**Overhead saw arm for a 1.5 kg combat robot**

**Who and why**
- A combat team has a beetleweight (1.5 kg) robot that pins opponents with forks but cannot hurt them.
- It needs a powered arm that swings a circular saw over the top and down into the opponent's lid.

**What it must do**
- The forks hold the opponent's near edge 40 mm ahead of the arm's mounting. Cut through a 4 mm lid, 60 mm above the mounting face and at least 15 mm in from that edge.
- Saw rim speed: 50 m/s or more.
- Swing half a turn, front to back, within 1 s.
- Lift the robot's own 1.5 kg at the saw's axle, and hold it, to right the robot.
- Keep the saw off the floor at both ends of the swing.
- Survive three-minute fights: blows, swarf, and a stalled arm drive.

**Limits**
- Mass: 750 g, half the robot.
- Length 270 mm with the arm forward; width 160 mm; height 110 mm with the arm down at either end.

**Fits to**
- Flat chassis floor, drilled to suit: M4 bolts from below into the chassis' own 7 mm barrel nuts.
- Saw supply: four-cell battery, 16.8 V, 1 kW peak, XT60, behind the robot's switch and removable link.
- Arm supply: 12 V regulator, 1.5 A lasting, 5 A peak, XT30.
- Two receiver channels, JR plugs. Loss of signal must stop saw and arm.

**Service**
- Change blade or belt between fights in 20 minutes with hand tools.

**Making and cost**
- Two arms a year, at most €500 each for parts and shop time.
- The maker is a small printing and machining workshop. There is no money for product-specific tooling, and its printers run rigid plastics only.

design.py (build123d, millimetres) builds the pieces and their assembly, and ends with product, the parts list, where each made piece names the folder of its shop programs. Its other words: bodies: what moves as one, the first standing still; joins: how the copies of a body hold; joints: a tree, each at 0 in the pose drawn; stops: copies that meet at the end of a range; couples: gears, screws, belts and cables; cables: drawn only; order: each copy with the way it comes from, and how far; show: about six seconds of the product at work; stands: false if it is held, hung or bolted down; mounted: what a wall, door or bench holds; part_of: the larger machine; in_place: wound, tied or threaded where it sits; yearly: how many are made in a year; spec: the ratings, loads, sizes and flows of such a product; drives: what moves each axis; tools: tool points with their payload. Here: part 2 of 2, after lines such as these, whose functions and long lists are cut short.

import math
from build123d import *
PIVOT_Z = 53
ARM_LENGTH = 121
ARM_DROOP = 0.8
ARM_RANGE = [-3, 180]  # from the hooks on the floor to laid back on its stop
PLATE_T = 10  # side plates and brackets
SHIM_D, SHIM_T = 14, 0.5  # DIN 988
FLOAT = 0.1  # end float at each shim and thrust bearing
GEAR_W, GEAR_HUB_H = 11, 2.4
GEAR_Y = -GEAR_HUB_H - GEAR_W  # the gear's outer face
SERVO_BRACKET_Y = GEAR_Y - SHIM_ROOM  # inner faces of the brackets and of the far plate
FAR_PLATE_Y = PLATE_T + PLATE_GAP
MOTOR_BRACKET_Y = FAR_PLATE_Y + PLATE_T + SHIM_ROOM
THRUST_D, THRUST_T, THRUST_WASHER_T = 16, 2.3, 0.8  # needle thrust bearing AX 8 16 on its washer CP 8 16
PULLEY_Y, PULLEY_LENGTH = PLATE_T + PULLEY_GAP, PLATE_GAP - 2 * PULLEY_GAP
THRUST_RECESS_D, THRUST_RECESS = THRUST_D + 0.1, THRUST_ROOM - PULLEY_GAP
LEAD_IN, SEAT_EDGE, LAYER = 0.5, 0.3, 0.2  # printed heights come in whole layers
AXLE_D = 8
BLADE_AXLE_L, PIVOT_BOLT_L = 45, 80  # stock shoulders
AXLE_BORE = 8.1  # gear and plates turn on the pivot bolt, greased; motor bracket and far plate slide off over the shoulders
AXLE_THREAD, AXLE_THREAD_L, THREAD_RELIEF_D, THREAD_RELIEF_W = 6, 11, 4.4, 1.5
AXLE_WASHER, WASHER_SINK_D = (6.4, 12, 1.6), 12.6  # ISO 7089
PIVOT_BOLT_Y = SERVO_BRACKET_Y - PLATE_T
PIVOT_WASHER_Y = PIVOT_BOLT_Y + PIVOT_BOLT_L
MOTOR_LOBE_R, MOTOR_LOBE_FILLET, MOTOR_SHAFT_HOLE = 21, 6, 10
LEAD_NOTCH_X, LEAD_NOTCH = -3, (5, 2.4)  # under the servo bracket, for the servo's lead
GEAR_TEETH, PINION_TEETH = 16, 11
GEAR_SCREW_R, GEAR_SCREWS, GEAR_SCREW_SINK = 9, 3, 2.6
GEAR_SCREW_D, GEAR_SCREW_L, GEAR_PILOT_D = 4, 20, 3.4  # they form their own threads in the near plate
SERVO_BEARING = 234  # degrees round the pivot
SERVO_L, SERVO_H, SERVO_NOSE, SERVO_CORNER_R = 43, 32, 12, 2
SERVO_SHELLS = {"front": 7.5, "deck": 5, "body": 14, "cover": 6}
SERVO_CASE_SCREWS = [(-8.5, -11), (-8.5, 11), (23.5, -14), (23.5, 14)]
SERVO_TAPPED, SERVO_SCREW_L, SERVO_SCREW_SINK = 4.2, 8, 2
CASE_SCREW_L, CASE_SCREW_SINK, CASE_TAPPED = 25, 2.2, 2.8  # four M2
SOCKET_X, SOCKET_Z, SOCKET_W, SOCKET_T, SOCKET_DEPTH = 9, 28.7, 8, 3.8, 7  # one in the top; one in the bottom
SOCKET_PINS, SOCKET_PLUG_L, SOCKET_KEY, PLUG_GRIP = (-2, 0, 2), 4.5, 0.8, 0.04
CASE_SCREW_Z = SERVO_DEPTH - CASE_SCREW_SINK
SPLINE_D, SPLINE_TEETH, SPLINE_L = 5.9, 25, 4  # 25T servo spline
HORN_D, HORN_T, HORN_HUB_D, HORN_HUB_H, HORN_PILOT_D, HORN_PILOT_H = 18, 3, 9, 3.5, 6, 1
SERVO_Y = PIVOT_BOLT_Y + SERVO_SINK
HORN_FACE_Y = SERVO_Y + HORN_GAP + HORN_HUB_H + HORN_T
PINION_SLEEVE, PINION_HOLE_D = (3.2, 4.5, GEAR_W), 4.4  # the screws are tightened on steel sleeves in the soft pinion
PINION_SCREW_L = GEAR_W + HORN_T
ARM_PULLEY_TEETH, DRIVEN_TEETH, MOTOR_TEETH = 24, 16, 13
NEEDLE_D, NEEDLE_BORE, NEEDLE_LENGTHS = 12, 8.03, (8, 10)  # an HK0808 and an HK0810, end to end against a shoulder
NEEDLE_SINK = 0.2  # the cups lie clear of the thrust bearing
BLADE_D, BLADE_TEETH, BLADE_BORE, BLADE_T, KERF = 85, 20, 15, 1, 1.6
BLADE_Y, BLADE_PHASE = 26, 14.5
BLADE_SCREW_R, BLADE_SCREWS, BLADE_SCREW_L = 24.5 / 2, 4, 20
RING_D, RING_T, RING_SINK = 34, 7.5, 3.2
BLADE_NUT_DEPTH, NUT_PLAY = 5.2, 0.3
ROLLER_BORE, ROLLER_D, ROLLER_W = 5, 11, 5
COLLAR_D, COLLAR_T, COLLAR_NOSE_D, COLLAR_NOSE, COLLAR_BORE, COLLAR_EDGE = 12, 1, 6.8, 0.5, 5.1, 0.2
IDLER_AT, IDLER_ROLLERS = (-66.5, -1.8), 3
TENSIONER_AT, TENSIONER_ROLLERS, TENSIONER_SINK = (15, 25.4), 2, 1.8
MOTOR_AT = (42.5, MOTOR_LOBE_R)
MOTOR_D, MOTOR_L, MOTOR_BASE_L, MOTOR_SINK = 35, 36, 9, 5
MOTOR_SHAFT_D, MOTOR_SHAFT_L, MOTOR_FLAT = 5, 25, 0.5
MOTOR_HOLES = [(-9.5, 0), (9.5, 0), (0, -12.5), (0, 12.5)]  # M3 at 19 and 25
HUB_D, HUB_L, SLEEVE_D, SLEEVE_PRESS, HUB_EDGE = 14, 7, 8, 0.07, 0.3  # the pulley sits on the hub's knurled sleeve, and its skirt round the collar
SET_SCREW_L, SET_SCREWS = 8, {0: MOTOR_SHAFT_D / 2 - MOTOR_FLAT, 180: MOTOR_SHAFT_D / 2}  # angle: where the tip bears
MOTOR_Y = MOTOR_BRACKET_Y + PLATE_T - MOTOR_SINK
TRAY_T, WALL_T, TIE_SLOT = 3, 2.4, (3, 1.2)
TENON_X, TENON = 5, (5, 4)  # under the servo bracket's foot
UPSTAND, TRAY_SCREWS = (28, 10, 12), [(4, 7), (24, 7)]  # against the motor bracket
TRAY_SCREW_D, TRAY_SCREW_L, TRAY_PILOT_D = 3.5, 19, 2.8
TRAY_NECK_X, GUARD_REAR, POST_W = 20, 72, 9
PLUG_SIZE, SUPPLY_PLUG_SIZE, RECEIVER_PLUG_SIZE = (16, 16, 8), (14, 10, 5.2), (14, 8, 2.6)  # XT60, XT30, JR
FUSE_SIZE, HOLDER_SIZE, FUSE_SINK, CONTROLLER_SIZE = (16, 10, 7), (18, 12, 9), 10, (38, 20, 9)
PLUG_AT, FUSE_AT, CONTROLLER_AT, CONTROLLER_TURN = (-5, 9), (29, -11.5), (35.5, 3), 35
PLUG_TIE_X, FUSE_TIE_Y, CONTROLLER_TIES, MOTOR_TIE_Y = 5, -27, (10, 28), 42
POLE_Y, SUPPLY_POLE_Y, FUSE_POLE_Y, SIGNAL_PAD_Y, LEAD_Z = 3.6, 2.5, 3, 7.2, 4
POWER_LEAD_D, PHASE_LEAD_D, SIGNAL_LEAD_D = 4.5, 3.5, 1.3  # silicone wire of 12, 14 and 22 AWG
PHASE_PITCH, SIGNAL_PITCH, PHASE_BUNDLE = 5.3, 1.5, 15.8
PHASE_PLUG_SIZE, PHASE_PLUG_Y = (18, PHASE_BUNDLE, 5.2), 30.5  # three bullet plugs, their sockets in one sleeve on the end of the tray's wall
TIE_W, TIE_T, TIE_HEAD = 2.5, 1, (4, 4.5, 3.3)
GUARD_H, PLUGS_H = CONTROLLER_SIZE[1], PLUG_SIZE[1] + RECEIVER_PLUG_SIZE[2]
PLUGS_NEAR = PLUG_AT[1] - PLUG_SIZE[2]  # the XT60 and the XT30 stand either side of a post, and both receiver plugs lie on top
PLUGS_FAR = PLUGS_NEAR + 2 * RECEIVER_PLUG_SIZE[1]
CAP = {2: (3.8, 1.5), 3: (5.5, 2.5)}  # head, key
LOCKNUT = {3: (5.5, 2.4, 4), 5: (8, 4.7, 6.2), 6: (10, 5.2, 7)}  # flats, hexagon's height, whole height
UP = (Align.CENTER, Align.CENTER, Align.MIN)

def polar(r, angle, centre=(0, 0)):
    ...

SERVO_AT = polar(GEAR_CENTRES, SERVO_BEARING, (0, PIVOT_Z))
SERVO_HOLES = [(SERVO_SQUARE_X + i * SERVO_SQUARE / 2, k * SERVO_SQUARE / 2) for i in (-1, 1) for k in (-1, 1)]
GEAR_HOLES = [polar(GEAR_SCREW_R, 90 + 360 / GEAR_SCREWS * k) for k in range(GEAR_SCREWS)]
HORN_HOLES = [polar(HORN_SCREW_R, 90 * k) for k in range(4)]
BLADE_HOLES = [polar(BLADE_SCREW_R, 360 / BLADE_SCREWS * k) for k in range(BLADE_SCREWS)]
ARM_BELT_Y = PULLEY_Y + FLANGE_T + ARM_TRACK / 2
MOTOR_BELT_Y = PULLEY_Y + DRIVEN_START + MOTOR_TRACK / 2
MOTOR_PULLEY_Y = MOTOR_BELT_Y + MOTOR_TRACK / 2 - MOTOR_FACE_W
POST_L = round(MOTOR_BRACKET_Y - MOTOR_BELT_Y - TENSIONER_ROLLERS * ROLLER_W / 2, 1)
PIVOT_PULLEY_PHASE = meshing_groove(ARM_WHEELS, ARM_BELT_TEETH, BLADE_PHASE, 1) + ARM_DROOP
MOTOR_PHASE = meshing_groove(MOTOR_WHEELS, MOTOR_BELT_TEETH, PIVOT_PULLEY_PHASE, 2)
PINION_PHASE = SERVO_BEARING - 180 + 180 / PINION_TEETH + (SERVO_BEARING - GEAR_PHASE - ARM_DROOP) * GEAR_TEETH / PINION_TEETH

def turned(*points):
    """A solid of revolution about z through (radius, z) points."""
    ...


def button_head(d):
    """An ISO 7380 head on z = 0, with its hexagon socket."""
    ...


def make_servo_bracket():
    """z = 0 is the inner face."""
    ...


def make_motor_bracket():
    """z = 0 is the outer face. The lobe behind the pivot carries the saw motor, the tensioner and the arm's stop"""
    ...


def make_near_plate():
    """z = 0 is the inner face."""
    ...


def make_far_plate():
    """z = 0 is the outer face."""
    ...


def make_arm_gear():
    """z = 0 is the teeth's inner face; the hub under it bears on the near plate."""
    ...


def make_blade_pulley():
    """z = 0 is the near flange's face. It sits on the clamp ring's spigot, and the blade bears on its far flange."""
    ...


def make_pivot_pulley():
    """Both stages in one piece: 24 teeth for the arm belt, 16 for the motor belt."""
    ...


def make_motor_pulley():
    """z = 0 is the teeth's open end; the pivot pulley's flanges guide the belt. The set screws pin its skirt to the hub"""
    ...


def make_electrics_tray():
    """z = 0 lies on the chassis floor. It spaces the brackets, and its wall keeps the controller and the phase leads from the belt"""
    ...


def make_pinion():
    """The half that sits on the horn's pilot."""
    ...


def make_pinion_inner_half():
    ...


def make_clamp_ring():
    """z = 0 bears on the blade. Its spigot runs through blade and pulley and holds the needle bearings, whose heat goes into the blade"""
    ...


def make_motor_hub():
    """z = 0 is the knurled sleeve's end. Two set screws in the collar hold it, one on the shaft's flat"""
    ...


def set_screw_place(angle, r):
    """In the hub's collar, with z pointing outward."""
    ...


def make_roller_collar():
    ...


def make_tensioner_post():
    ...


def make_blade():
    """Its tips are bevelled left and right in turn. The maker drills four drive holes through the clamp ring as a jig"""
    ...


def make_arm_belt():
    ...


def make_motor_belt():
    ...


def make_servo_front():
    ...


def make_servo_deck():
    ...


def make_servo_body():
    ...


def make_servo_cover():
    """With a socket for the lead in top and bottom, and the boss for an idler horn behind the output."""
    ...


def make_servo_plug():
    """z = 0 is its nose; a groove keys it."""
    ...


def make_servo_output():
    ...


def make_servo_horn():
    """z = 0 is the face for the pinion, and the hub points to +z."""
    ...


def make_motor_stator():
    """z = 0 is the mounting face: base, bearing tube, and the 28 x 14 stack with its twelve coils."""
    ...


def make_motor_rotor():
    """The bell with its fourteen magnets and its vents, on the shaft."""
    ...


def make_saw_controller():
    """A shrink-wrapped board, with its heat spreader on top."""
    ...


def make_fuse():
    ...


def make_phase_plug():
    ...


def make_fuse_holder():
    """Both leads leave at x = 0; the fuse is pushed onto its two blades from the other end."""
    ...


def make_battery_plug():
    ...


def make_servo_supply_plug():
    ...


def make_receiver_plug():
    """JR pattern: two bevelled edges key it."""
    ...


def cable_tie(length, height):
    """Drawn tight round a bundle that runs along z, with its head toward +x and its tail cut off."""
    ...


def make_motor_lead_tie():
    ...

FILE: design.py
def make_controller_tie():
    return cable_tie(WALL_T + CONTROLLER_SIZE[2], GUARD_H)


def make_plug_tie():
    return cable_tie(PLUGS_FAR - PLUGS_NEAR, PLUGS_H)


def make_fuse_tie():
    return cable_tie(HOLDER_SIZE[1], TRAY_T - TIE_SLOT[1] + HOLDER_SIZE[2])


def make_servo_lead_tie():
    return cable_tie(2 * SIGNAL_PITCH + SIGNAL_LEAD_D, SIGNAL_LEAD_D)


# ================================================================ Standard parts
def shank(d, length):
    return turned((0, 0), (0, -length), (0.38 * d, -length), (d / 2, 0.12 * d - length), (d / 2, 0))


def make_button_screw(d, length):
    with BuildPart() as screw:
        add(button_head(d))
        add(shank(d, length))
    return screw.part


def shoulder_screw(length):
    """z = 0 is under the head."""
    r, thread, neck, tip = AXLE_D / 2, AXLE_THREAD / 2, THREAD_RELIEF_D / 2, -length - AXLE_THREAD_L
    with BuildPart() as screw:
        add(button_head(AXLE_D))
        add(turned((0, 0), (0, tip), (thread - LEAD_IN, tip), (thread, tip + LEAD_IN), (thread, -length - THREAD_RELIEF_W), (neck, -length - THREAD_RELIEF_W + thread - neck),
                   (neck, -length), (r - SEAT_EDGE, -length), (r, SEAT_EDGE - length), (r, 0)))
    return screw.part


def make_blade_axle():
    return shoulder_screw(BLADE_AXLE_L)


def make_pivot_bolt():
    return shoulder_screw(PIVOT_BOLT_L)


def make_tray_screw():
    """Pan head with a cross recess; it forms its own thread."""
    r, head_r, height = TRAY_SCREW_D / 2, 3.3, 2.9
    with BuildPart() as screw:
        add(turned((0, -TRAY_SCREW_L), (0.2 * r, -TRAY_SCREW_L), (r, 1.6 * r - TRAY_SCREW_L), (r, 0), (head_r, 0), (head_r, height), (0, height)))
        fillet(screw.edges().sort_by(Axis.Z)[-1], 1.2)
        with BuildSketch(Plane.XY.offset(height)):
            Rectangle(3.6, 0.8)
            Rectangle(0.8, 3.6)
        extrude(amount=-1.6, mode=Mode.SUBTRACT)
    return screw.part


def make_cap_screw(d, length):
    across, key = CAP[d]
    with BuildPart() as screw:
        Cylinder(across / 2, d, align=UP)
        chamfer(screw.edges().sort_by(Axis.Z)[-1], d / 10)
        add(shank(d, length))
        with BuildSketch(Plane.XY.offset(d)):
            RegularPolygon(key / 2, 6, major_radius=False)
        extrude(amount=-d / 2, mode=Mode.SUBTRACT)
    return screw.part


def make_set_screw(length):
    """ISO 4026 M3."""
    with BuildPart() as screw:
        add(shank(3, length))
        with BuildSketch():
            RegularPolygon(0.75, 6, major_radius=False)
        extrude(amount=-2, mode=Mode.SUBTRACT)
    return screw.part


def make_locknut(d):
    flats, hexagon, height = LOCKNUT[d]
    r, edge = flats / 2, flats / 16
    with BuildPart() as nut:
        with BuildSketch():
            RegularPolygon(r, 6, major_radius=False)
        extrude(amount=hexagon)
        add(turned((0, 0), (r, 0), (1.2 * r, 1.6 * edge), (1.2 * r, hexagon - 1.6 * edge), (r, hexagon), (0, hexagon)), mode=Mode.INTERSECT)
        Cylinder(0.94 * r, height, align=UP)
        fillet(nut.edges().sort_by(Axis.Z)[-1], 0.14 * r)
        Hole(d / 2)
    return nut.part


def ring(inside, outside, length, align=UP):
    with BuildPart() as part:
        Cylinder(outside / 2, length, align=align)
        Hole(inside / 2)
    return part.part


def make_shim():
    return ring(AXLE_D, SHIM_D, SHIM_T)


def make_needle_bearing(length):
    """A drawn cup: the bore is the circle inside its needles."""
    cup, needles = NEEDLE_D / 2, NEEDLE_BORE / 2
    return turned((needles + 0.4, 0), (cup - 0.3, 0), (cup, 0.3), (cup, length - 0.3), (cup - 0.3, length), (needles + 0.4, length),
                  (needles + 0.4, length - 1), (needles, length - 1), (needles, 1), (needles + 0.4, 1))


def make_thrust_bearing():
    """z = 0 is the back of its own race, whose rim holds the caged needles."""
    inside, outside = AXLE_D / 2 + 0.1, THRUST_D / 2
    return turned((inside, 0), (outside, 0), (outside, THRUST_T - 0.4), (outside - 0.8, THRUST_T - 0.4), (outside - 0.8, THRUST_T),
                  (inside + 0.6, THRUST_T), (inside + 0.6, THRUST_T - 0.4), (inside, THRUST_T - 0.4))


def make_thrust_washer():
    return ring(AXLE_BORE, THRUST_D, THRUST_WASHER_T)


def make_inner_ring():
    return ring(ROLLER_BORE, 6.9, ROLLER_W)


def make_outer_ring():
    """With its shields."""
    r, w = ROLLER_D / 2, ROLLER_W
    return turned((3.5, 0.3), (4.6, 0.3), (4.6, 0), (r - 0.3, 0), (r, 0.3), (r, w - 0.3), (r - 0.3, w), (4.6, w), (4.6, w - 0.3), (3.5, w - 0.3))


# ================================================================ Assembly
def toward(at, y, turn=0):
    """A place on the side view, with the piece's z toward the servo's side."""
    return Pos(at[0], y, at[1]) * Rot(90, 0, 0) * Rot(0, 0, turn)


def away(at, y, turn=0):
    """The same, with the piece's z toward the motor's side."""
    return Pos(at[0], y, at[1]) * Rot(-90, 0, 0) * Rot(0, 0, -turn)


ORIGIN, PIVOT, AXLE = (0, 0), (0, PIVOT_Z), (-ARM_LENGTH, 0)
ARM = Pos(0, 0, PIVOT_Z) * Rot(0, -ARM_DROOP, 0)
SERVO = toward(SERVO_AT, SERVO_Y)
HORN = toward(SERVO_AT, HORN_FACE_Y, PINION_PHASE)
BLADE_PULLEY = ARM * away(AXLE, PULLEY_Y, BLADE_PHASE)
PIVOT_PULLEY = away(PIVOT, PULLEY_Y, PIVOT_PULLEY_PHASE)
MOTOR = away(MOTOR_AT, MOTOR_Y)
MOTOR_PULLEY = away(MOTOR_AT, MOTOR_PULLEY_Y, MOTOR_PHASE)
IDLER = ARM * away(IDLER_AT, PLATE_T)
TENSIONER = toward(TENSIONER_AT, MOTOR_BRACKET_Y)
ON_EDGE = Rot(90, 0, 0)
BATTERY_PLUG = Pos(*PLUG_AT, TRAY_T + PLUG_SIZE[1] / 2) * ON_EDGE
SUPPLY_PLUG = Pos(PLUG_AT[0], PLUGS_FAR, TRAY_T + SUPPLY_PLUG_SIZE[1] / 2) * ON_EDGE
SAW_SIGNAL_PLUG, SERVO_SIGNAL_PLUG = [Pos(PLUG_AT[0], PLUG_AT[1] + side * RECEIVER_PLUG_SIZE[1] / 2, TRAY_T + PLUG_SIZE[1]) for side in (-1, 1)]
FUSE_HOLDER = Pos(*FUSE_AT, TRAY_T) * Rot(0, 0, -90)
CONTROLLER = Pos(*CONTROLLER_AT, TRAY_T + GUARD_H / 2) * Rot(0, 0, CONTROLLER_TURN) * ON_EDGE
SERVO_PLUG = SERVO * Location((SOCKET_X, SOCKET_DEPTH - SERVO_H / 2, SOCKET_Z), (90, 0, 0))
SERVO_LEAD_TIE = toward((LEAD_NOTCH_X, TIE_T + SIGNAL_LEAD_D / 2), PIVOT_BOLT_Y - TIE_HEAD[1] / 2)
MOTOR_LEAD_TIE = away((GUARD_REAR + (PHASE_PLUG_SIZE[2] - WALL_T) / 2, TRAY_T + GUARD_H - PHASE_BUNDLE / 2), MOTOR_TIE_Y)
PHASE_PLUG = Location(Plane((GUARD_REAR, PHASE_PLUG_Y, TRAY_T + GUARD_H - PHASE_BUNDLE / 2), (0, 1, 0), (1, 0, 0)))
PLUG_TIE = Location(Plane((PLUG_TIE_X, (PLUGS_NEAR + PLUGS_FAR) / 2, TRAY_T + PLUGS_H / 2), (0, -1, 0), (1, 0, 0)))
FUSE_TIE = away((FUSE_AT[0], (TIE_SLOT[1] + TRAY_T + HOLDER_SIZE[2]) / 2), FUSE_TIE_Y, 180)
FLIP = Rot(180, 0, 0)
COLLAR_L = COLLAR_T + COLLAR_NOSE
IDLER_END = 2 * COLLAR_L + IDLER_ROLLERS * ROLLER_W
TENSIONER_END = POST_L + TENSIONER_ROLLERS * ROLLER_W + COLLAR_L
ROLLERS = [IDLER * Pos(0, 0, COLLAR_L + k * ROLLER_W) for k in range(IDLER_ROLLERS)] + [TENSIONER * Pos(0, 0, POST_L + k * ROLLER_W) for k in range(TENSIONER_ROLLERS)]
PULLEYS = (BLADE_PULLEY, PIVOT_PULLEY)

if __name__ == "__main__":
    shim, collar, inner_ring, outer_ring = make_shim(), make_roller_collar(), make_inner_ring(), make_outer_ring()
    short_needles, long_needles = [make_needle_bearing(length) for length in NEEDLE_LENGTHS]
    thrust_bearing, thrust_washer, axle_washer, pinion_sleeve = make_thrust_bearing(), make_thrust_washer(), ring(*AXLE_WASHER), ring(*PINION_SLEEVE)
    axle_nut, roller_nut, blade_nut, case_screw = make_locknut(AXLE_THREAD), make_locknut(5), make_locknut(3), make_cap_screw(2, CASE_SCREW_L)
    servo_screw, motor_screw, gear_screw = make_button_screw(3, SERVO_SCREW_L), make_button_screw(3, 10), make_button_screw(GEAR_SCREW_D, GEAR_SCREW_L)
    receiver_plug, controller_tie, tray_screw, set_screw = make_receiver_plug(), make_controller_tie(), make_tray_screw(), make_set_screw(SET_SCREW_L)
    pinion_screw, blade_screw = make_button_screw(3, PINION_SCREW_L), make_cap_screw(3, BLADE_SCREW_L)
    ring_y = BLADE_Y + BLADE_T - PULLEY_Y
    assembly = Compound(children=[
        toward(ORIGIN, SERVO_BRACKET_Y) * make_servo_bracket(),  # Servo bracket-1
        toward(ORIGIN, MOTOR_BRACKET_Y + PLATE_T) * make_motor_bracket(),  # Motor bracket-1
        toward(PIVOT, PIVOT_BOLT_Y) * make_pivot_bolt(),  # Pivot bolt-1
        away(PIVOT, PIVOT_WASHER_Y) * axle_washer,  # Axle washer-1
        away(PIVOT, PIVOT_WASHER_Y + AXLE_WASHER[2]) * axle_nut,  # Axle nut-1
        *[away(PIVOT, y + FLOAT / 2) * shim for y in (SERVO_BRACKET_Y, FAR_PLATE_Y + PLATE_T)],  # Shim
        SERVO * make_servo_front(),  # Servo front-1
        SERVO * make_servo_deck(),  # Servo deck-1
        SERVO * make_servo_body(),  # Servo body-1
        SERVO * make_servo_cover(),  # Servo cover-1
        *[SERVO * Pos(x, y, CASE_SCREW_Z) * case_screw for x, y in SERVO_CASE_SCREWS],  # Case screw
        SERVO_PLUG * make_servo_plug(),  # Servo plug-1
        *[toward(SERVO_AT, SERVO_BRACKET_Y - SERVO_SCREW_SINK) * Pos(x, y) * FLIP * servo_screw for x, y in SERVO_HOLES],  # Servo screw
        HORN * Pos(0, 0, HORN_FACE_Y - SERVO_Y) * make_servo_output(),  # Servo output-1
        HORN * make_servo_horn(),  # Servo horn-1
        HORN * Pos(0, 0, -HORN_PILOT_H) * FLIP * make_button_screw(3, 8),  # Horn screw-1
        HORN * FLIP * make_pinion(),  # Pinion-1
        HORN * Pos(0, 0, -GEAR_W) * make_pinion_inner_half(),  # Pinion inner half-1
        *[HORN * Pos(x, y, -GEAR_W) * pinion_sleeve for x, y in HORN_HOLES],  # Pinion sleeve
        *[HORN * Pos(x, y, -GEAR_W) * FLIP * pinion_screw for x, y in HORN_HOLES],  # Pinion screw
        ARM * toward(ORIGIN, PLATE_T) * make_near_plate(),  # Near plate-1
        ARM * toward(ORIGIN, FAR_PLATE_Y + PLATE_T) * make_far_plate(),  # Far plate-1
        ARM * toward(ORIGIN, -GEAR_HUB_H) * make_arm_gear(),  # Arm gear-1
        *[ARM * toward(at, GEAR_Y + GEAR_SCREW_SINK) * gear_screw for at in GEAR_HOLES],  # Gear screw
        ARM * toward(AXLE, 0) * make_blade_axle(),  # Blade axle-1
        ARM * away(AXLE, BLADE_AXLE_L) * axle_washer,  # Axle washer-2
        ARM * away(AXLE, BLADE_AXLE_L + AXLE_WASHER[2]) * axle_nut,  # Axle nut-2
        BLADE_PULLEY * make_blade_pulley(),  # Blade pulley-1
        ARM * toward(AXLE, BLADE_Y + BLADE_T, BLADE_PHASE) * make_blade(),  # Blade-1
        BLADE_PULLEY * Pos(0, 0, ring_y) * make_clamp_ring(),  # Clamp ring-1
        *[BLADE_PULLEY * Pos(x, y, ring_y + RING_T - RING_SINK) * blade_screw for x, y in BLADE_HOLES],  # Blade screw
        *[BLADE_PULLEY * place * Pos(0, 0, BLADE_NUT_DEPTH) * Rot(0, 0, 30) * FLIP * blade_nut for place in PolarLocations(BLADE_SCREW_R, BLADE_SCREWS).local_locations],  # Blade nut
        PIVOT_PULLEY * make_pivot_pulley(),  # Pivot pulley-1
        *[pulley * Pos(0, 0, THRUST_RECESS + NEEDLE_SINK) * short_needles for pulley in PULLEYS],  # Short needle bearing
        *[pulley * Pos(0, 0, THRUST_RECESS + NEEDLE_SINK + NEEDLE_LENGTHS[0]) * long_needles for pulley in PULLEYS],  # Needle bearing
        *[pulley * end * thrust_bearing for pulley in PULLEYS for end in (Pos(0, 0, THRUST_RECESS) * FLIP, Pos(0, 0, PULLEY_LENGTH - THRUST_RECESS))],  # Thrust bearing
        *[ARM * away(at, y) * thrust_washer for at in (AXLE, ORIGIN) for y in (PLATE_T, FAR_PLATE_Y - THRUST_WASHER_T)],  # Thrust washer
        ARM * toward(ORIGIN, ARM_BELT_Y) * make_arm_belt(),  # Arm belt-1
        ARM * toward(IDLER_AT, 0) * make_button_screw(5, 35),  # Idler screw-1
        IDLER * collar,  # Roller collar-1
        IDLER * Pos(0, 0, IDLER_END) * FLIP * collar,  # Roller collar-2
        IDLER * Pos(0, 0, IDLER_END) * roller_nut,  # Roller nut-1
        *[place * inner_ring for place in ROLLERS],  # Roller inner ring
        *[place * outer_ring for place in ROLLERS],  # Roller outer ring
        TENSIONER * Pos(0, 0, TENSIONER_SINK - PLATE_T) * FLIP * make_button_screw(5, 40),  # Tensioner screw-1
        TENSIONER * make_tensioner_post(),  # Tensioner post-1
        TENSIONER * Pos(0, 0, TENSIONER_END) * FLIP * collar,  # Roller collar-3
        TENSIONER * Pos(0, 0, TENSIONER_END) * roller_nut,  # Roller nut-2
        MOTOR * make_motor_stator(),  # Motor stator-1
        away(MOTOR_AT, MOTOR_Y, MOTOR_PHASE) * make_motor_rotor(),  # Motor rotor-1
        *[toward(MOTOR_AT, MOTOR_BRACKET_Y) * Pos(x, y) * motor_screw for x, y in MOTOR_HOLES],  # Motor screw
        MOTOR_PULLEY * make_motor_pulley(),  # Motor pulley-1
        MOTOR_PULLEY * make_motor_hub(),  # Motor hub-1
        *[MOTOR_PULLEY * set_screw_place(angle, tip + SET_SCREW_L) * set_screw for angle, tip in SET_SCREWS.items()],  # Set screw
        toward(ORIGIN, MOTOR_BELT_Y) * make_motor_belt(),  # Motor belt-1
        Location() * make_electrics_tray(),  # Electrics tray-1
        *[away(at, MOTOR_BRACKET_Y + PLATE_T) * tray_screw for at in TRAY_SCREWS],  # Tray screw
        BATTERY_PLUG * make_battery_plug(),  # Battery plug-1
        SUPPLY_PLUG * make_servo_supply_plug(),  # Servo supply plug-1
        FUSE_HOLDER * make_fuse_holder(),  # Fuse holder-1
        FUSE_HOLDER * Pos(HOLDER_SIZE[0] - FUSE_SINK, 0, (HOLDER_SIZE[2] - FUSE_SIZE[2]) / 2) * make_fuse(),  # Fuse-1
        CONTROLLER * make_saw_controller(),  # Saw controller-1
        SAW_SIGNAL_PLUG * receiver_plug,  # Receiver plug-1
        SERVO_SIGNAL_PLUG * receiver_plug,  # Receiver plug-2
        *[CONTROLLER * Location((along, 0, (CONTROLLER_SIZE[2] - WALL_T) / 2), (0, -90, 0)) * controller_tie for along in CONTROLLER_TIES],  # Controller tie
        PLUG_TIE * make_plug_tie(),  # Plug tie-1
        FUSE_TIE * make_fuse_tie(),  # Fuse tie-1
        MOTOR_LEAD_TIE * make_motor_lead_tie(),  # Motor lead tie-1
        PHASE_PLUG * make_phase_plug(),  # Phase plug-1
        SERVO_LEAD_TIE * make_servo_lead_tie(),  # Servo lead tie-1
    ])


def copies(name, first, last=None):
    return [f"{name}-{k}" for k in range(first, (last or first) + 1)]


def put(names, way, travel):
    return {"put": names if isinstance(names, list) else [names], "from": list(way), "travel": travel}


def radial(angle):
    x, z = polar(1, angle)
    return x, 0, z


def tapped(d, pitch, start, end, male=False):
    return {"male": male, "d": d, "pitch": pitch, "from": list(start), "to": list(end)}


def bought_axle(length, grams):
    return {"bought": f"button-head shoulder screw {AXLE_D} h6 x {length}, M{AXLE_THREAD}, hardened and ground", "material": "steel", "finish": "nickel", "grams": grams,
            "threads": [tapped(AXLE_THREAD, 1, (0, 0, -length - THREAD_RELIEF_W), (0, 0, -length - AXLE_THREAD_L), male=True)]}


def bought_tie(length):
    return {"bought": f"cable tie {length} x {TIE_W}", "material": "PA6", "finish": f"{BLACK} plastic", "grams": 0.2}


def plastic(folder, material, colour):
    return {"folder": folder, "material": material, "finish": f"{colour} plastic"}


def hinge(name, on, moves, place):
    return {"name": name, "type": "hinge", "on": on, "moves": moves, "at": list(place.position), "axis": [0, 1, 0]}


def terminal(place, x, y, z=LEAD_Z, way=1):
    """A point of a lead on a part, where the lead runs along the part's x (way 1) or against it (way -1)."""
    return ["frame", list((place * Pos(x, y, z)).position), list(Plane(place).x_dir * way)]


def lead(d, colour, *through):
    return {"d": d, "finish": f"{colour} rubber", "through": list(through)}


def plug_end(place, size, y, way):
    """Where a lead is soldered or crimped to a plug."""
    return terminal(place, size[0], y, size[2] / 2, way)


def phase_leads(k, colour):
    """From the controller to a plug on the end of the tray's wall, and from there round the motor bracket's lobe into the motor's base."""
    rise, y = k * PHASE_PITCH, MOTOR_BRACKET_Y + PLATE_T + PHASE_LEAD_D / 2
    x, z = MOTOR_AT
    return [lead(PHASE_LEAD_D, colour, terminal(CONTROLLER, CONTROLLER_SIZE[0], rise), terminal(PHASE_PLUG, 0, rise, PHASE_PLUG_SIZE[2] / 2)),
            lead(PHASE_LEAD_D, colour, plug_end(PHASE_PLUG, PHASE_PLUG_SIZE, rise, 1), ["frame", [x + MOTOR_LOBE_R - 1, y, z + rise], [-1, 0, 0]],
                 ["frame", [x + math.sqrt((MOTOR_D / 2) ** 2 - rise ** 2), y, z + rise], [-1, 0, 0]])]


def signal_core(k, colour):
    beside = k * SIGNAL_PITCH
    return lead(SIGNAL_LEAD_D, colour, plug_end(SAW_SIGNAL_PLUG, RECEIVER_PLUG_SIZE, beside + SIGNAL_PITCH, 1), terminal(CONTROLLER, 0, SIGNAL_PAD_Y + beside))


def servo_core(k, colour, end):
    """From the servo's lower socket through the bracket's notch, and along the tray to its plug. Its tie stops a pull at the bracket."""
    x, y, z = (SERVO_PLUG * Pos(0, 0, SOCKET_PLUG_L)).position
    beside, (tie_x, tie_y, floor), on_tray = k * SIGNAL_PITCH, SERVO_LEAD_TIE.position, TRAY_T + SIGNAL_LEAD_D / 2
    return lead(SIGNAL_LEAD_D, colour, ["frame", [x + beside, y, z], [0, 0, -1]], ["frame", [x + beside, y + z - floor, floor], [0, 1, 0]],
                ["frame", [tie_x + beside, tie_y - TIE_W / 2, floor], [0, 1, 0]], ["frame", [tie_x + beside, SERVO_BRACKET_Y, floor], [0, 1, 0]],
                ["frame", [TENON_X - 1, SERVO_BRACKET_Y / 2 - beside, on_tray], [1, 0, 0]], ["frame", [TRAY_NECK_X + beside, PLUG_AT[1] - LEAD_Z, on_tray], [0, 1, 0]], end)


BLUE, WHITE, PURPLE, ORANGE, BLACK = "#0a45c2", "#f2efea", "#701648", "#c8501a", "#2b2928"
NEAR, FAR = (0, -1, 0), (0, 1, 0)
SERVO_NAME = "RoboStar robot servo 12 V 53 kg cm, 25T spline"
MOTOR_NAME = "brushless outrunner motor 2814, 1000 rpm/V, 16.8 V, 60 A peak, shaft 5 x 25"
SERVO_PARTS = ["Servo front-1", "Servo deck-1", "Servo body-1", "Servo cover-1", "Servo output-1"]
needles = lambda k: [f"Needle bearing-{k}", f"Short needle bearing-{k}"]
roller = lambda k: [f"Roller inner ring-{k}", f"Roller outer ring-{k}"]

product = {
    "name": "Beetleweight combat robot saw arm",
    "yearly": 2,
    "part_of": "1.5 kg combat robot",
    "stands": False,
    "mounted": ["Servo bracket-1", "Motor bracket-1"],  # by the chassis' own M4 bolts and barrel nuts, which are left out
    "pieces": {
        "Servo bracket": plastic("servo_bracket", "PETG", BLUE),
        "Motor bracket": plastic("motor_bracket", "PETG", BLUE),
        "Near plate": plastic("near_plate", "PETG", BLUE),
        "Far plate": plastic("far_plate", "PETG", BLUE),
        "Arm gear": plastic("arm_gear", "PLA", WHITE),
        # TPU of 55 Shore D: the teeth carry the stalled servo, and fold and skip under a blow at about one and a half times that
        "Pinion": plastic("pinion", "TPU", PURPLE),
        "Pinion inner half": plastic("pinion_inner_half", "TPU", PURPLE),
        "Blade pulley": plastic("blade_pulley", "ABS", WHITE),
        "Pivot pulley": plastic("pivot_pulley", "ABS", WHITE),
        "Motor pulley": plastic("motor_pulley", "ABS", WHITE),
        "Electrics tray": plastic("electrics_tray", "PETG", BLUE),
        "Clamp ring": {"folder": "clamp_ring", "material": "aluminium 6061-T6", "finish": "aluminium"},
        "Motor hub": {"folder": "motor_hub", "material": "aluminium 6061-T6", "finish": "aluminium",
                      "threads": [tapped(3, 0.5, set_screw_place(angle, HUB_D / 2).position, set_screw_place(angle, MOTOR_SHAFT_D / 2).position) for angle in SET_SCREWS]},
        "Roller collar": {"folder": "roller_collar", "material": "stainless steel 303", "finish": "stainless steel"},
        "Tensioner post": {"folder": "tensioner_post", "material": "aluminium 6061-T6", "finish": "aluminium"},
        "Pivot bolt": bought_axle(PIVOT_BOLT_L, 37),
        "Blade axle": bought_axle(BLADE_AXLE_L, 23),
        # The blade is bare ground steel, and is sold without its drive holes
        "Blade": {"bought": "carbide-tipped circular saw blade 85 x 15 x 1.6, 20 teeth, 17000 rpm", "material": "steel", "finish": "#66625f paint", "grams": 37},
        "Arm belt": {"bought": "timing belt HTD 375-5M-9", "material": "rubber", "finish": "#35322f rubber", "grams": 13},
        "Motor belt": {"bought": "timing belt HTD 180-5M-8", "material": "rubber", "finish": "#35322f rubber", "grams": 6},
        # The servo's and the motor's colours are anodised. The maker opens the servo and fixes its potentiometer, so that it turns without end
        "Servo front": {"bought": SERVO_NAME, "material": "aluminium", "finish": f"{ORANGE} paint", "grams": 26,
                        "threads": [*[tapped(3, 0.5, (x, y, 0), (x, y, SERVO_TAPPED)) for x, y in SERVO_HOLES],
                                    *[tapped(2, 0.4, (x, y, SERVO_SHELLS["front"]), (x, y, SERVO_SHELLS["front"] - CASE_TAPPED)) for x, y in SERVO_CASE_SCREWS]]},
        "Servo deck": {"bought": SERVO_NAME, "material": "aluminium", "finish": f"{BLACK} paint", "grams": 14},
        "Servo body": {"bought": SERVO_NAME, "material": "aluminium", "finish": f"{ORANGE} paint", "grams": 30},
        "Servo cover": {"bought": SERVO_NAME, "finish": f"{BLACK} plastic", "grams": 7},
        "Servo output": {"bought": SERVO_NAME, "material": "steel", "finish": "stainless steel", "grams": 3.4,
                         "threads": [tapped(3, 0.5, (0, 0, -SPLINE_L), (0, 0, 6 - SPLINE_L))]},
        "Servo horn": {"bought": "round horn supplied with the servo, 25T, 18 mm", "material": "aluminium", "finish": "aluminium", "grams": 2,
                       "threads": [tapped(3, 0.5, (x, y, 0), (x, y, HORN_T)) for x, y in HORN_HOLES]},
        "Motor stator": {"bought": MOTOR_NAME, "material": "aluminium", "finish": f"{BLACK} paint", "grams": 58,
                         "threads": [tapped(3, 0.5, (x, y, 0), (x, y, 7)) for x, y in MOTOR_HOLES]},
        "Motor rotor": {"bought": MOTOR_NAME, "material": "steel", "finish": "stainless steel", "grams": 44},
        "Saw controller": {"bought": "brushless speed controller 70 A, 4S, with brake and failsafe", "finish": f"{BLACK} plastic", "grams": 22},
        "Fuse": {"bought": "MCASE cartridge fuse 60 A 32 V", "finish": "yellow plastic", "grams": 2},
        "Fuse holder": {"bought": "in-line MCASE holder 60 A with 12 AWG leads", "finish": f"{BLACK} plastic", "grams": 4},
        "Servo supply plug": {"bought": "XT30 plug, 15 A lasting", "finish": "yellow plastic", "grams": 1},
        "Battery plug": {"bought": "XT60 plug, 30 A lasting, 60 A peak", "finish": "yellow plastic", "grams": 4},
        "Servo plug": {"bought": "plug of the lead supplied with the servo, 3 pins, keyed", "finish": "white plastic", "grams": 0.15},
        "Receiver plug": {"bought": "JR receiver plug, 3 pins, keyed", "finish": f"{BLACK} plastic", "grams": 0.5},
        "Phase plug": {"bought": "three bullet plugs 3.5 mm, with their sockets in one sleeve, 30 A lasting, 60 A peak", "finish": f"{BLACK} plastic", "grams": 6},
        "Motor lead tie": bought_tie(100),
        "Servo lead tie": bought_tie(60),
        "Controller tie": bought_tie(100),
        "Plug tie": bought_tie(100),
        "Fuse tie": bought_tie(100),
        "Needle bearing": {"bought": "needle bearing HK0810, 8 x 12 x 10, greased", "material": "steel", "finish": "steel", "grams": 3},
        "Short needle bearing": {"bought": "needle bearing HK0808, 8 x 12 x 8, greased", "material": "steel", "finish": "steel", "grams": 2.7},
        "Thrust bearing": {"bought": "needle thrust bearing AX 8 16, 8 x 16 x 2.3, oiled", "material": "steel", "finish": "steel", "grams": 1.7},
        "Thrust washer": {"bought": "hardened thrust washer CP 8 16, 8 x 16 x 0.8", "material": "steel", "finish": "steel", "grams": 0.9},
        "Pinion sleeve": {"bought": f"steel spacer for M3, {PINION_SLEEVE[1]} x {PINION_SLEEVE[2]}", "material": "steel", "finish": "stainless steel", "grams": 0.7},
        "Roller inner ring": {"bought": "BEARING 685"},
        "Roller outer ring": {"bought": "BEARING 685"},
        "Shim": {"bought": "shim washer DIN 988 8 x 14 x 0.5", "material": "steel", "finish": "steel", "grams": 0.4},
        "Axle washer": {"bought": "ISO7089 M6"},
        "Axle nut": {"bought": "ISO7040 M6"},
        "Roller nut": {"bought": "ISO7040 M5"},
        "Blade nut": {"bought": "ISO10511 M3"},
        "Gear screw": {"bought": f"thread-forming screw for plastics {GEAR_SCREW_D} x {GEAR_SCREW_L}, button head with socket", "material": "steel", "finish": "stainless steel",
                       "grams": 2, "threads": [tapped(GEAR_SCREW_D, -1.8, (0, 0, 0), (0, 0, -GEAR_SCREW_L), male=True)]},
        "Tray screw": {"bought": f"TAPPING {TRAY_SCREW_D}x{TRAY_SCREW_L}"},
        "Case screw": {"bought": f"ISO4762 M2x{CASE_SCREW_L}"},  # the servo's own
        "Blade screw": {"bought": f"ISO4762 M3x{BLADE_SCREW_L}"},
        "Idler screw": {"bought": "ISO7380 M5x35", "finish": "stainless steel"},
        "Tensioner screw": {"bought": "ISO7380 M5x40", "finish": "stainless steel"},
        # The screws from here on have no locknut: they are bought with a nylon locking patch
        "Motor screw": {"bought": "ISO7380 M3x10"},
        "Servo screw": {"bought": f"ISO7380 M3x{SERVO_SCREW_L}"},
        "Horn screw": {"bought": "ISO7380 M3x8"},
        "Pinion screw": {"bought": f"ISO7380 M3x{PINION_SCREW_L}"},
        "Set screw": {"bought": f"ISO4026 M3x{SET_SCREW_L}"},
    },

    "bodies": {
        "frame": ["Servo bracket-1", "Motor bracket-1"],
        "arm": ["Near plate-1", "Far plate-1", "Arm gear-1", *copies("Gear screw", 1, 3), "Blade axle-1", "Axle washer-2", "Axle nut-2", *copies("Thrust washer", 1, 4),
                "Arm belt-1", "Idler screw-1", *copies("Roller collar", 1, 2), "Roller nut-1", *copies("Roller inner ring", 1, 3)],
        "pinion": ["Servo output-1", "Servo horn-1", "Horn screw-1", "Pinion-1", "Pinion inner half-1", *copies("Pinion sleeve", 1, 4), *copies("Pinion screw", 1, 4)],
        "blade": ["Blade pulley-1", "Blade-1", "Clamp ring-1", *copies("Blade screw", 1, 4), *copies("Blade nut", 1, 4), *needles(1), *copies("Thrust bearing", 1, 2)],
        "pivot pulley": ["Pivot pulley-1", *needles(2), *copies("Thrust bearing", 3, 4)],
        "rotor": ["Motor rotor-1", "Motor pulley-1", "Motor hub-1", *copies("Set screw", 1, 2)],
        "idler": copies("Roller outer ring", 1, 3),
        "tensioner": copies("Roller outer ring", 4, 5),
    },
    "joins": [
        *[[bearing, "Clamp ring-1", "press"] for bearing in needles(1)],
        *[[bearing, "Pivot pulley-1", "press"] for bearing in needles(2)],
        ["Blade axle-1", "Near plate-1", "press"],
        ["Pivot bolt-1", "Servo bracket-1", "press"],
        *[[sleeve, half, "press"] for sleeve in copies("Pinion sleeve", 1, 4) for half in ("Pinion-1", "Pinion inner half-1")],
        ["Arm gear-1", "Near plate-1", "press"],
        ["Motor hub-1", "Motor pulley-1", "press"],
        ["Servo plug-1", "Servo cover-1", "press"],  # pushed in by hand and held by friction
        ["Fuse-1", "Fuse holder-1", "press"],  # the holder's blades grip it
        *[["Motor lead tie-1", held, "tie"] for held in ("Electrics tray-1", "Phase plug-1")],
        *[[tie, held, "tie"] for tie in copies("Controller tie", 1, 2) for held in ("Electrics tray-1", "Saw controller-1")],
        *[["Fuse tie-1", held, "tie"] for held in ("Electrics tray-1", "Fuse holder-1")],
        *[["Plug tie-1", held, "tie"] for held in ("Electrics tray-1", "Battery plug-1", "Servo supply plug-1", "Receiver plug-1", "Receiver plug-2")],
    ],
    "joints": [
        {**hinge("arm", "frame", "arm", ARM), "range": ARM_RANGE},  # nothing senses the angle: the hooks end the forward swing, and the stop lug the backward one
        hinge("blade", "arm", "blade", BLADE_PULLEY),
        hinge("pinion", "frame", "pinion", HORN),
        hinge("pivot pulley", "frame", "pivot pulley", PIVOT_PULLEY),
        hinge("rotor", "frame", "rotor", MOTOR),
        hinge("idler", "arm", "idler", ROLLERS[1]),
        hinge("tensioner", "frame", "tensioner", ROLLERS[-1]),
    ],
    "stops": [{"joint": "arm", "at": ARM_RANGE[1], "between": ["Far plate-1", "Motor bracket-1"]}],
    "couples": [
        {"follows": "pinion", "drive": "arm", "ratio": -GEAR_TEETH / PINION_TEETH, "between": ["Pinion-1", "Arm gear-1"]},
        # The pivot pulley turns by the blade's angle on the arm plus the arm's own angle
        {"follows": "pivot pulley", "drive": "blade", "ratio": 1, "between": ["Pivot pulley-1", "Blade pulley-1"], "belt": "Arm belt-1"},
        {"follows": "rotor", "drive": "pivot pulley", "ratio": DRIVEN_TEETH / MOTOR_TEETH, "between": ["Motor pulley-1", "Pivot pulley-1"], "belt": "Motor belt-1"},
        {"follows": "idler", "drive": "blade", "between": ["Roller outer ring-2", "Blade pulley-1"], "belt": "Arm belt-1", "crossed": True},
        {"follows": "tensioner", "drive": "rotor", "between": ["Roller outer ring-4", "Motor pulley-1"], "belt": "Motor belt-1", "crossed": True},
    ],
    # Arm: 5.2 N m stalled (a third of it lasting) and 333 deg/s at the servo, through 11:16 at 90%.
    # Saw: 1000 rpm/V on 16.8 V, 30 A lasting and 60 A peak, through 13:16 and 24:24 at 95% each: 13,650 rpm and 61 m/s.
    "drives": [
        {"joint": "arm", "by": ["Servo front-1", "Servo output-1"], "rated": 2.3, "peak": 6.8, "speed": 229},
        {"joint": "blade", "by": ["Motor stator-1", "Motor rotor-1"], "rated": 0.32, "peak": 0.64, "speed": 81900, "with": "arm"},
    ],
    "tools": [{"on": "Blade-1", "at": list((ARM * away((-ARM_LENGTH - BLADE_D / 2, 0), BLADE_Y)).position), "payload_kg": 0},
              {"on": "Blade axle-1", "at": list((ARM * away(AXLE, BLADE_Y)).position), "payload_kg": 1.5}],
    # Supply rails, both behind the host's switch and removable link, which stop saw and arm together:
    #   16.8 V, 60 A peak: four-cell battery > XT60 plug > 60 A fuse in the plus lead > 70 A controller (12 AWG) > three phase leads (14 AWG) > saw motor.
    #   12 V, 1.5 A lasting and 5 A stalled: the host's current-limited regulator > XT30 plug > minus and plus of the servo's own lead > its H-bridge and motor.
    # Signals: the host's receiver > first receiver plug (minus, signal) > saw controller, and > second receiver plug (minus, signal) > the servo's lead.
    # Neither receiver plug has a plus contact. Both drives stop when the signal is lost.
    # The motor is sensorless and brakes through its controller; there is no encoder, brake or fan, and no lead crosses the pivot.
    # Three plugs part the motor from the controller. The servo's lead goes in before its bracket is bolted down; a spare takes the top socket.
    # The servo's lead is cut to length, and split between its two plugs.
    "cables": [
        lead(POWER_LEAD_D, "red", plug_end(BATTERY_PLUG, PLUG_SIZE, -POLE_Y, 1), terminal(FUSE_HOLDER, 0, -FUSE_POLE_Y, HOLDER_SIZE[2] / 2)),
        lead(POWER_LEAD_D, "red", terminal(FUSE_HOLDER, 0, FUSE_POLE_Y, HOLDER_SIZE[2] / 2, way=-1), terminal(CONTROLLER, 0, -POLE_Y)),
        lead(POWER_LEAD_D, "black", plug_end(BATTERY_PLUG, PLUG_SIZE, POLE_Y, 1), terminal(CONTROLLER, 0, POLE_Y)),
        signal_core(0, "black"), signal_core(1, "white"),
        servo_core(-1, "black", plug_end(SUPPLY_PLUG, SUPPLY_PLUG_SIZE, -SUPPLY_POLE_Y, -1)),
        servo_core(0, "red", plug_end(SUPPLY_PLUG, SUPPLY_PLUG_SIZE, SUPPLY_POLE_Y, -1)),
        servo_core(1, "white", plug_end(SERVO_SIGNAL_PLUG, RECEIVER_PLUG_SIZE, -SIGNAL_PITCH, -1)),
        lead(SIGNAL_LEAD_D, "black", plug_end(SUPPLY_PLUG, SUPPLY_PLUG_SIZE, -SUPPLY_POLE_Y, 1), ["frame", [PLUG_TIE_X + POST_W, PLUGS_FAR, TRAY_T + PLUGS_H / 2], [0, 0, 1]],
             plug_end(SERVO_SIGNAL_PLUG, RECEIVER_PLUG_SIZE, SIGNAL_PITCH, -1)),
        *phase_leads(-1, "black"), *phase_leads(0, "yellow"), *phase_leads(1, "red"),
    ],
    "order": [
        {"put": ["Servo bracket-1"]},
        {"group": "servo", "steps": [
            {"put": SERVO_PARTS},
            put(copies("Case screw", 1, 4), NEAR, 30),
            put("Servo plug-1", (0, 0, -1), 10),
        ]},
        put(["@servo"], NEAR, 20),
        {"put": ["Servo lead tie-1"], "in_place": "tied"},
        put(copies("Servo screw", 1, 4), FAR, 20),
        put("Servo horn-1", FAR, 20),
        put("Horn screw-1", FAR, 20),
        {"group": "pinion", "steps": [
            {"put": ["Pinion-1"]},
            put(copies("Pinion sleeve", 1, 4), FAR, 15),
            put("Pinion inner half-1", FAR, 15),
        ]},
        put(["@pinion"], FAR, 20),
        put(copies("Pinion screw", 1, 4), FAR, 20),
        {"group": "arm side", "steps": [
            {"put": ["Near plate-1"]},
            put("Arm gear-1", NEAR, 15),
            put(copies("Gear screw", 1, 3), NEAR, 25),
            put("Idler screw-1", NEAR, 40),
            put("Roller collar-1", FAR, 30),
            put("Blade axle-1", NEAR, 60),
        ]},
        put(["@arm side"], radial(SERVO_BEARING - 180), 80),
        put("Shim-1", (0, 0, 1), 40),
        put("Pivot bolt-1", NEAR, 95),
        put(["Thrust washer-1", "Thrust washer-3"], FAR, 60),
        # Both pulleys are laid into the slack arm belt on the bench, and go onto their axles together; the idler's rollers follow.
        {"group": "drive", "steps": [
            {"group": "saw", "steps": [
                {"put": ["Clamp ring-1"]},
                *[put(bearing, NEAR, 25) for bearing in needles(1)],
                put("Blade-1", NEAR, 20),
                {"group": "blade pulley", "steps": [
                    {"put": ["Blade pulley-1"]},
                    put(copies("Blade nut", 1, 4), NEAR, 10),
                ]},
                put(["@blade pulley"], NEAR, 20),
                put(copies("Blade screw", 1, 4), FAR, 25),
                put("Thrust bearing-1", NEAR, 10),
                put("Thrust bearing-2", FAR, 10),
            ]},
            {"group": "countershaft", "steps": [
                {"put": ["Pivot pulley-1"]},
                *[put(bearing, NEAR, 25) for bearing in needles(2)],
                put("Thrust bearing-3", NEAR, 10),
                put("Thrust bearing-4", FAR, 10),
            ]},
            {"put": ["@saw"]},
            put(["@countershaft"], (1, 0, 0), 50),
            {"put": ["Arm belt-1"], "in_place": "wound"},
        ]},
        put(["@drive"], FAR, 60),
        *[put(roller(k), FAR, 30) for k in (1, 2, 3)],
        put("Roller collar-2", FAR, 15),
        put("Roller nut-1", FAR, 15),
        # The motor belt hangs loose on the pivot pulley, until the motor pulley's open end slides into it with the tensioner backed off.
        {"put": ["Motor belt-1"], "in_place": "wound"},
        put(["Thrust washer-2", "Thrust washer-4"], FAR, 35),
        put("Far plate-1", FAR, 35),
        put(["Shim-2", "Axle washer-2"], FAR, 25),
        put("Axle nut-2", FAR, 15),
        {"group": "electrics", "steps": [
            {"put": ["Electrics tray-1"]},
            put(["Battery plug-1", "Saw controller-1"], (0, 0, 1), 25),
            put("Servo supply plug-1", FAR, 10),
            *[put(plug, (0, 0, 1), 10) for plug in copies("Receiver plug", 1, 2)],
            {"put": [*copies("Controller tie", 1, 2), "Plug tie-1"], "in_place": "tied"},
        ]},
        {"put": ["@electrics"], "path": [[0, 5, 0], [90, 0, 0]]},
        put("Fuse holder-1", (0, 0, 1), 25),
        {"group": "motor side", "steps": [
            {"put": ["Motor bracket-1"]},
            put(["Motor stator-1", "Motor rotor-1"], FAR, 40),
            put(copies("Motor screw", 1, 4), NEAR, 30),
            {"group": "motor pulley", "steps": [
                {"put": ["Motor hub-1"]},
                put("Motor pulley-1", NEAR, 20),
            ]},
            put(["@motor pulley"], NEAR, 25),
            *[put(f"Set screw-{k}", radial(MOTOR_PHASE - angle), 10) for k, angle in enumerate(SET_SCREWS, 1)],
            put("Tensioner screw-1", FAR, 45),
            put("Tensioner post-1", NEAR, 35),
            *[put(roller(k), NEAR, 25) for k in (4, 5)],
            put("Roller collar-3", NEAR, 15),
            put("Roller nut-2", NEAR, 15),
        ]},
        put(["@motor side"], FAR, 55),
        put("Axle washer-1", FAR, 15),
        put(["Axle nut-1", *copies("Tray screw", 1, 2)], FAR, 25),
        put("Phase plug-1", (1, 0, 0), 15),
        {"put": ["Motor lead tie-1", "Fuse tie-1"], "in_place": "tied"},
        put("Fuse-1", NEAR, 15),
    ],
    "show": [
        {"move": {"arm": 175}, "seconds": 1.5},
        {"move": {"blade": 720}, "seconds": 1, "steady": True},
        {"move": {"arm": 25, "blade": 2520}, "seconds": 1.5},
        {"move": {"arm": -2, "blade": 4320}, "seconds": 1.5, "steady": True},
        {"move": {"arm": 0, "blade": 4680}, "seconds": 0.5},
    ],
    "spec": {
        "grams": 600,
        "volts": 16.8,
        "watts": 1000,  # peak
        "loads": [{"joint": "arm", "newton_metres": 7.5}, {"on": "Blade axle-1", "newtons": 62, "way": [0, 0, 1]}],  # the servo stalled, with no losses
    },
}
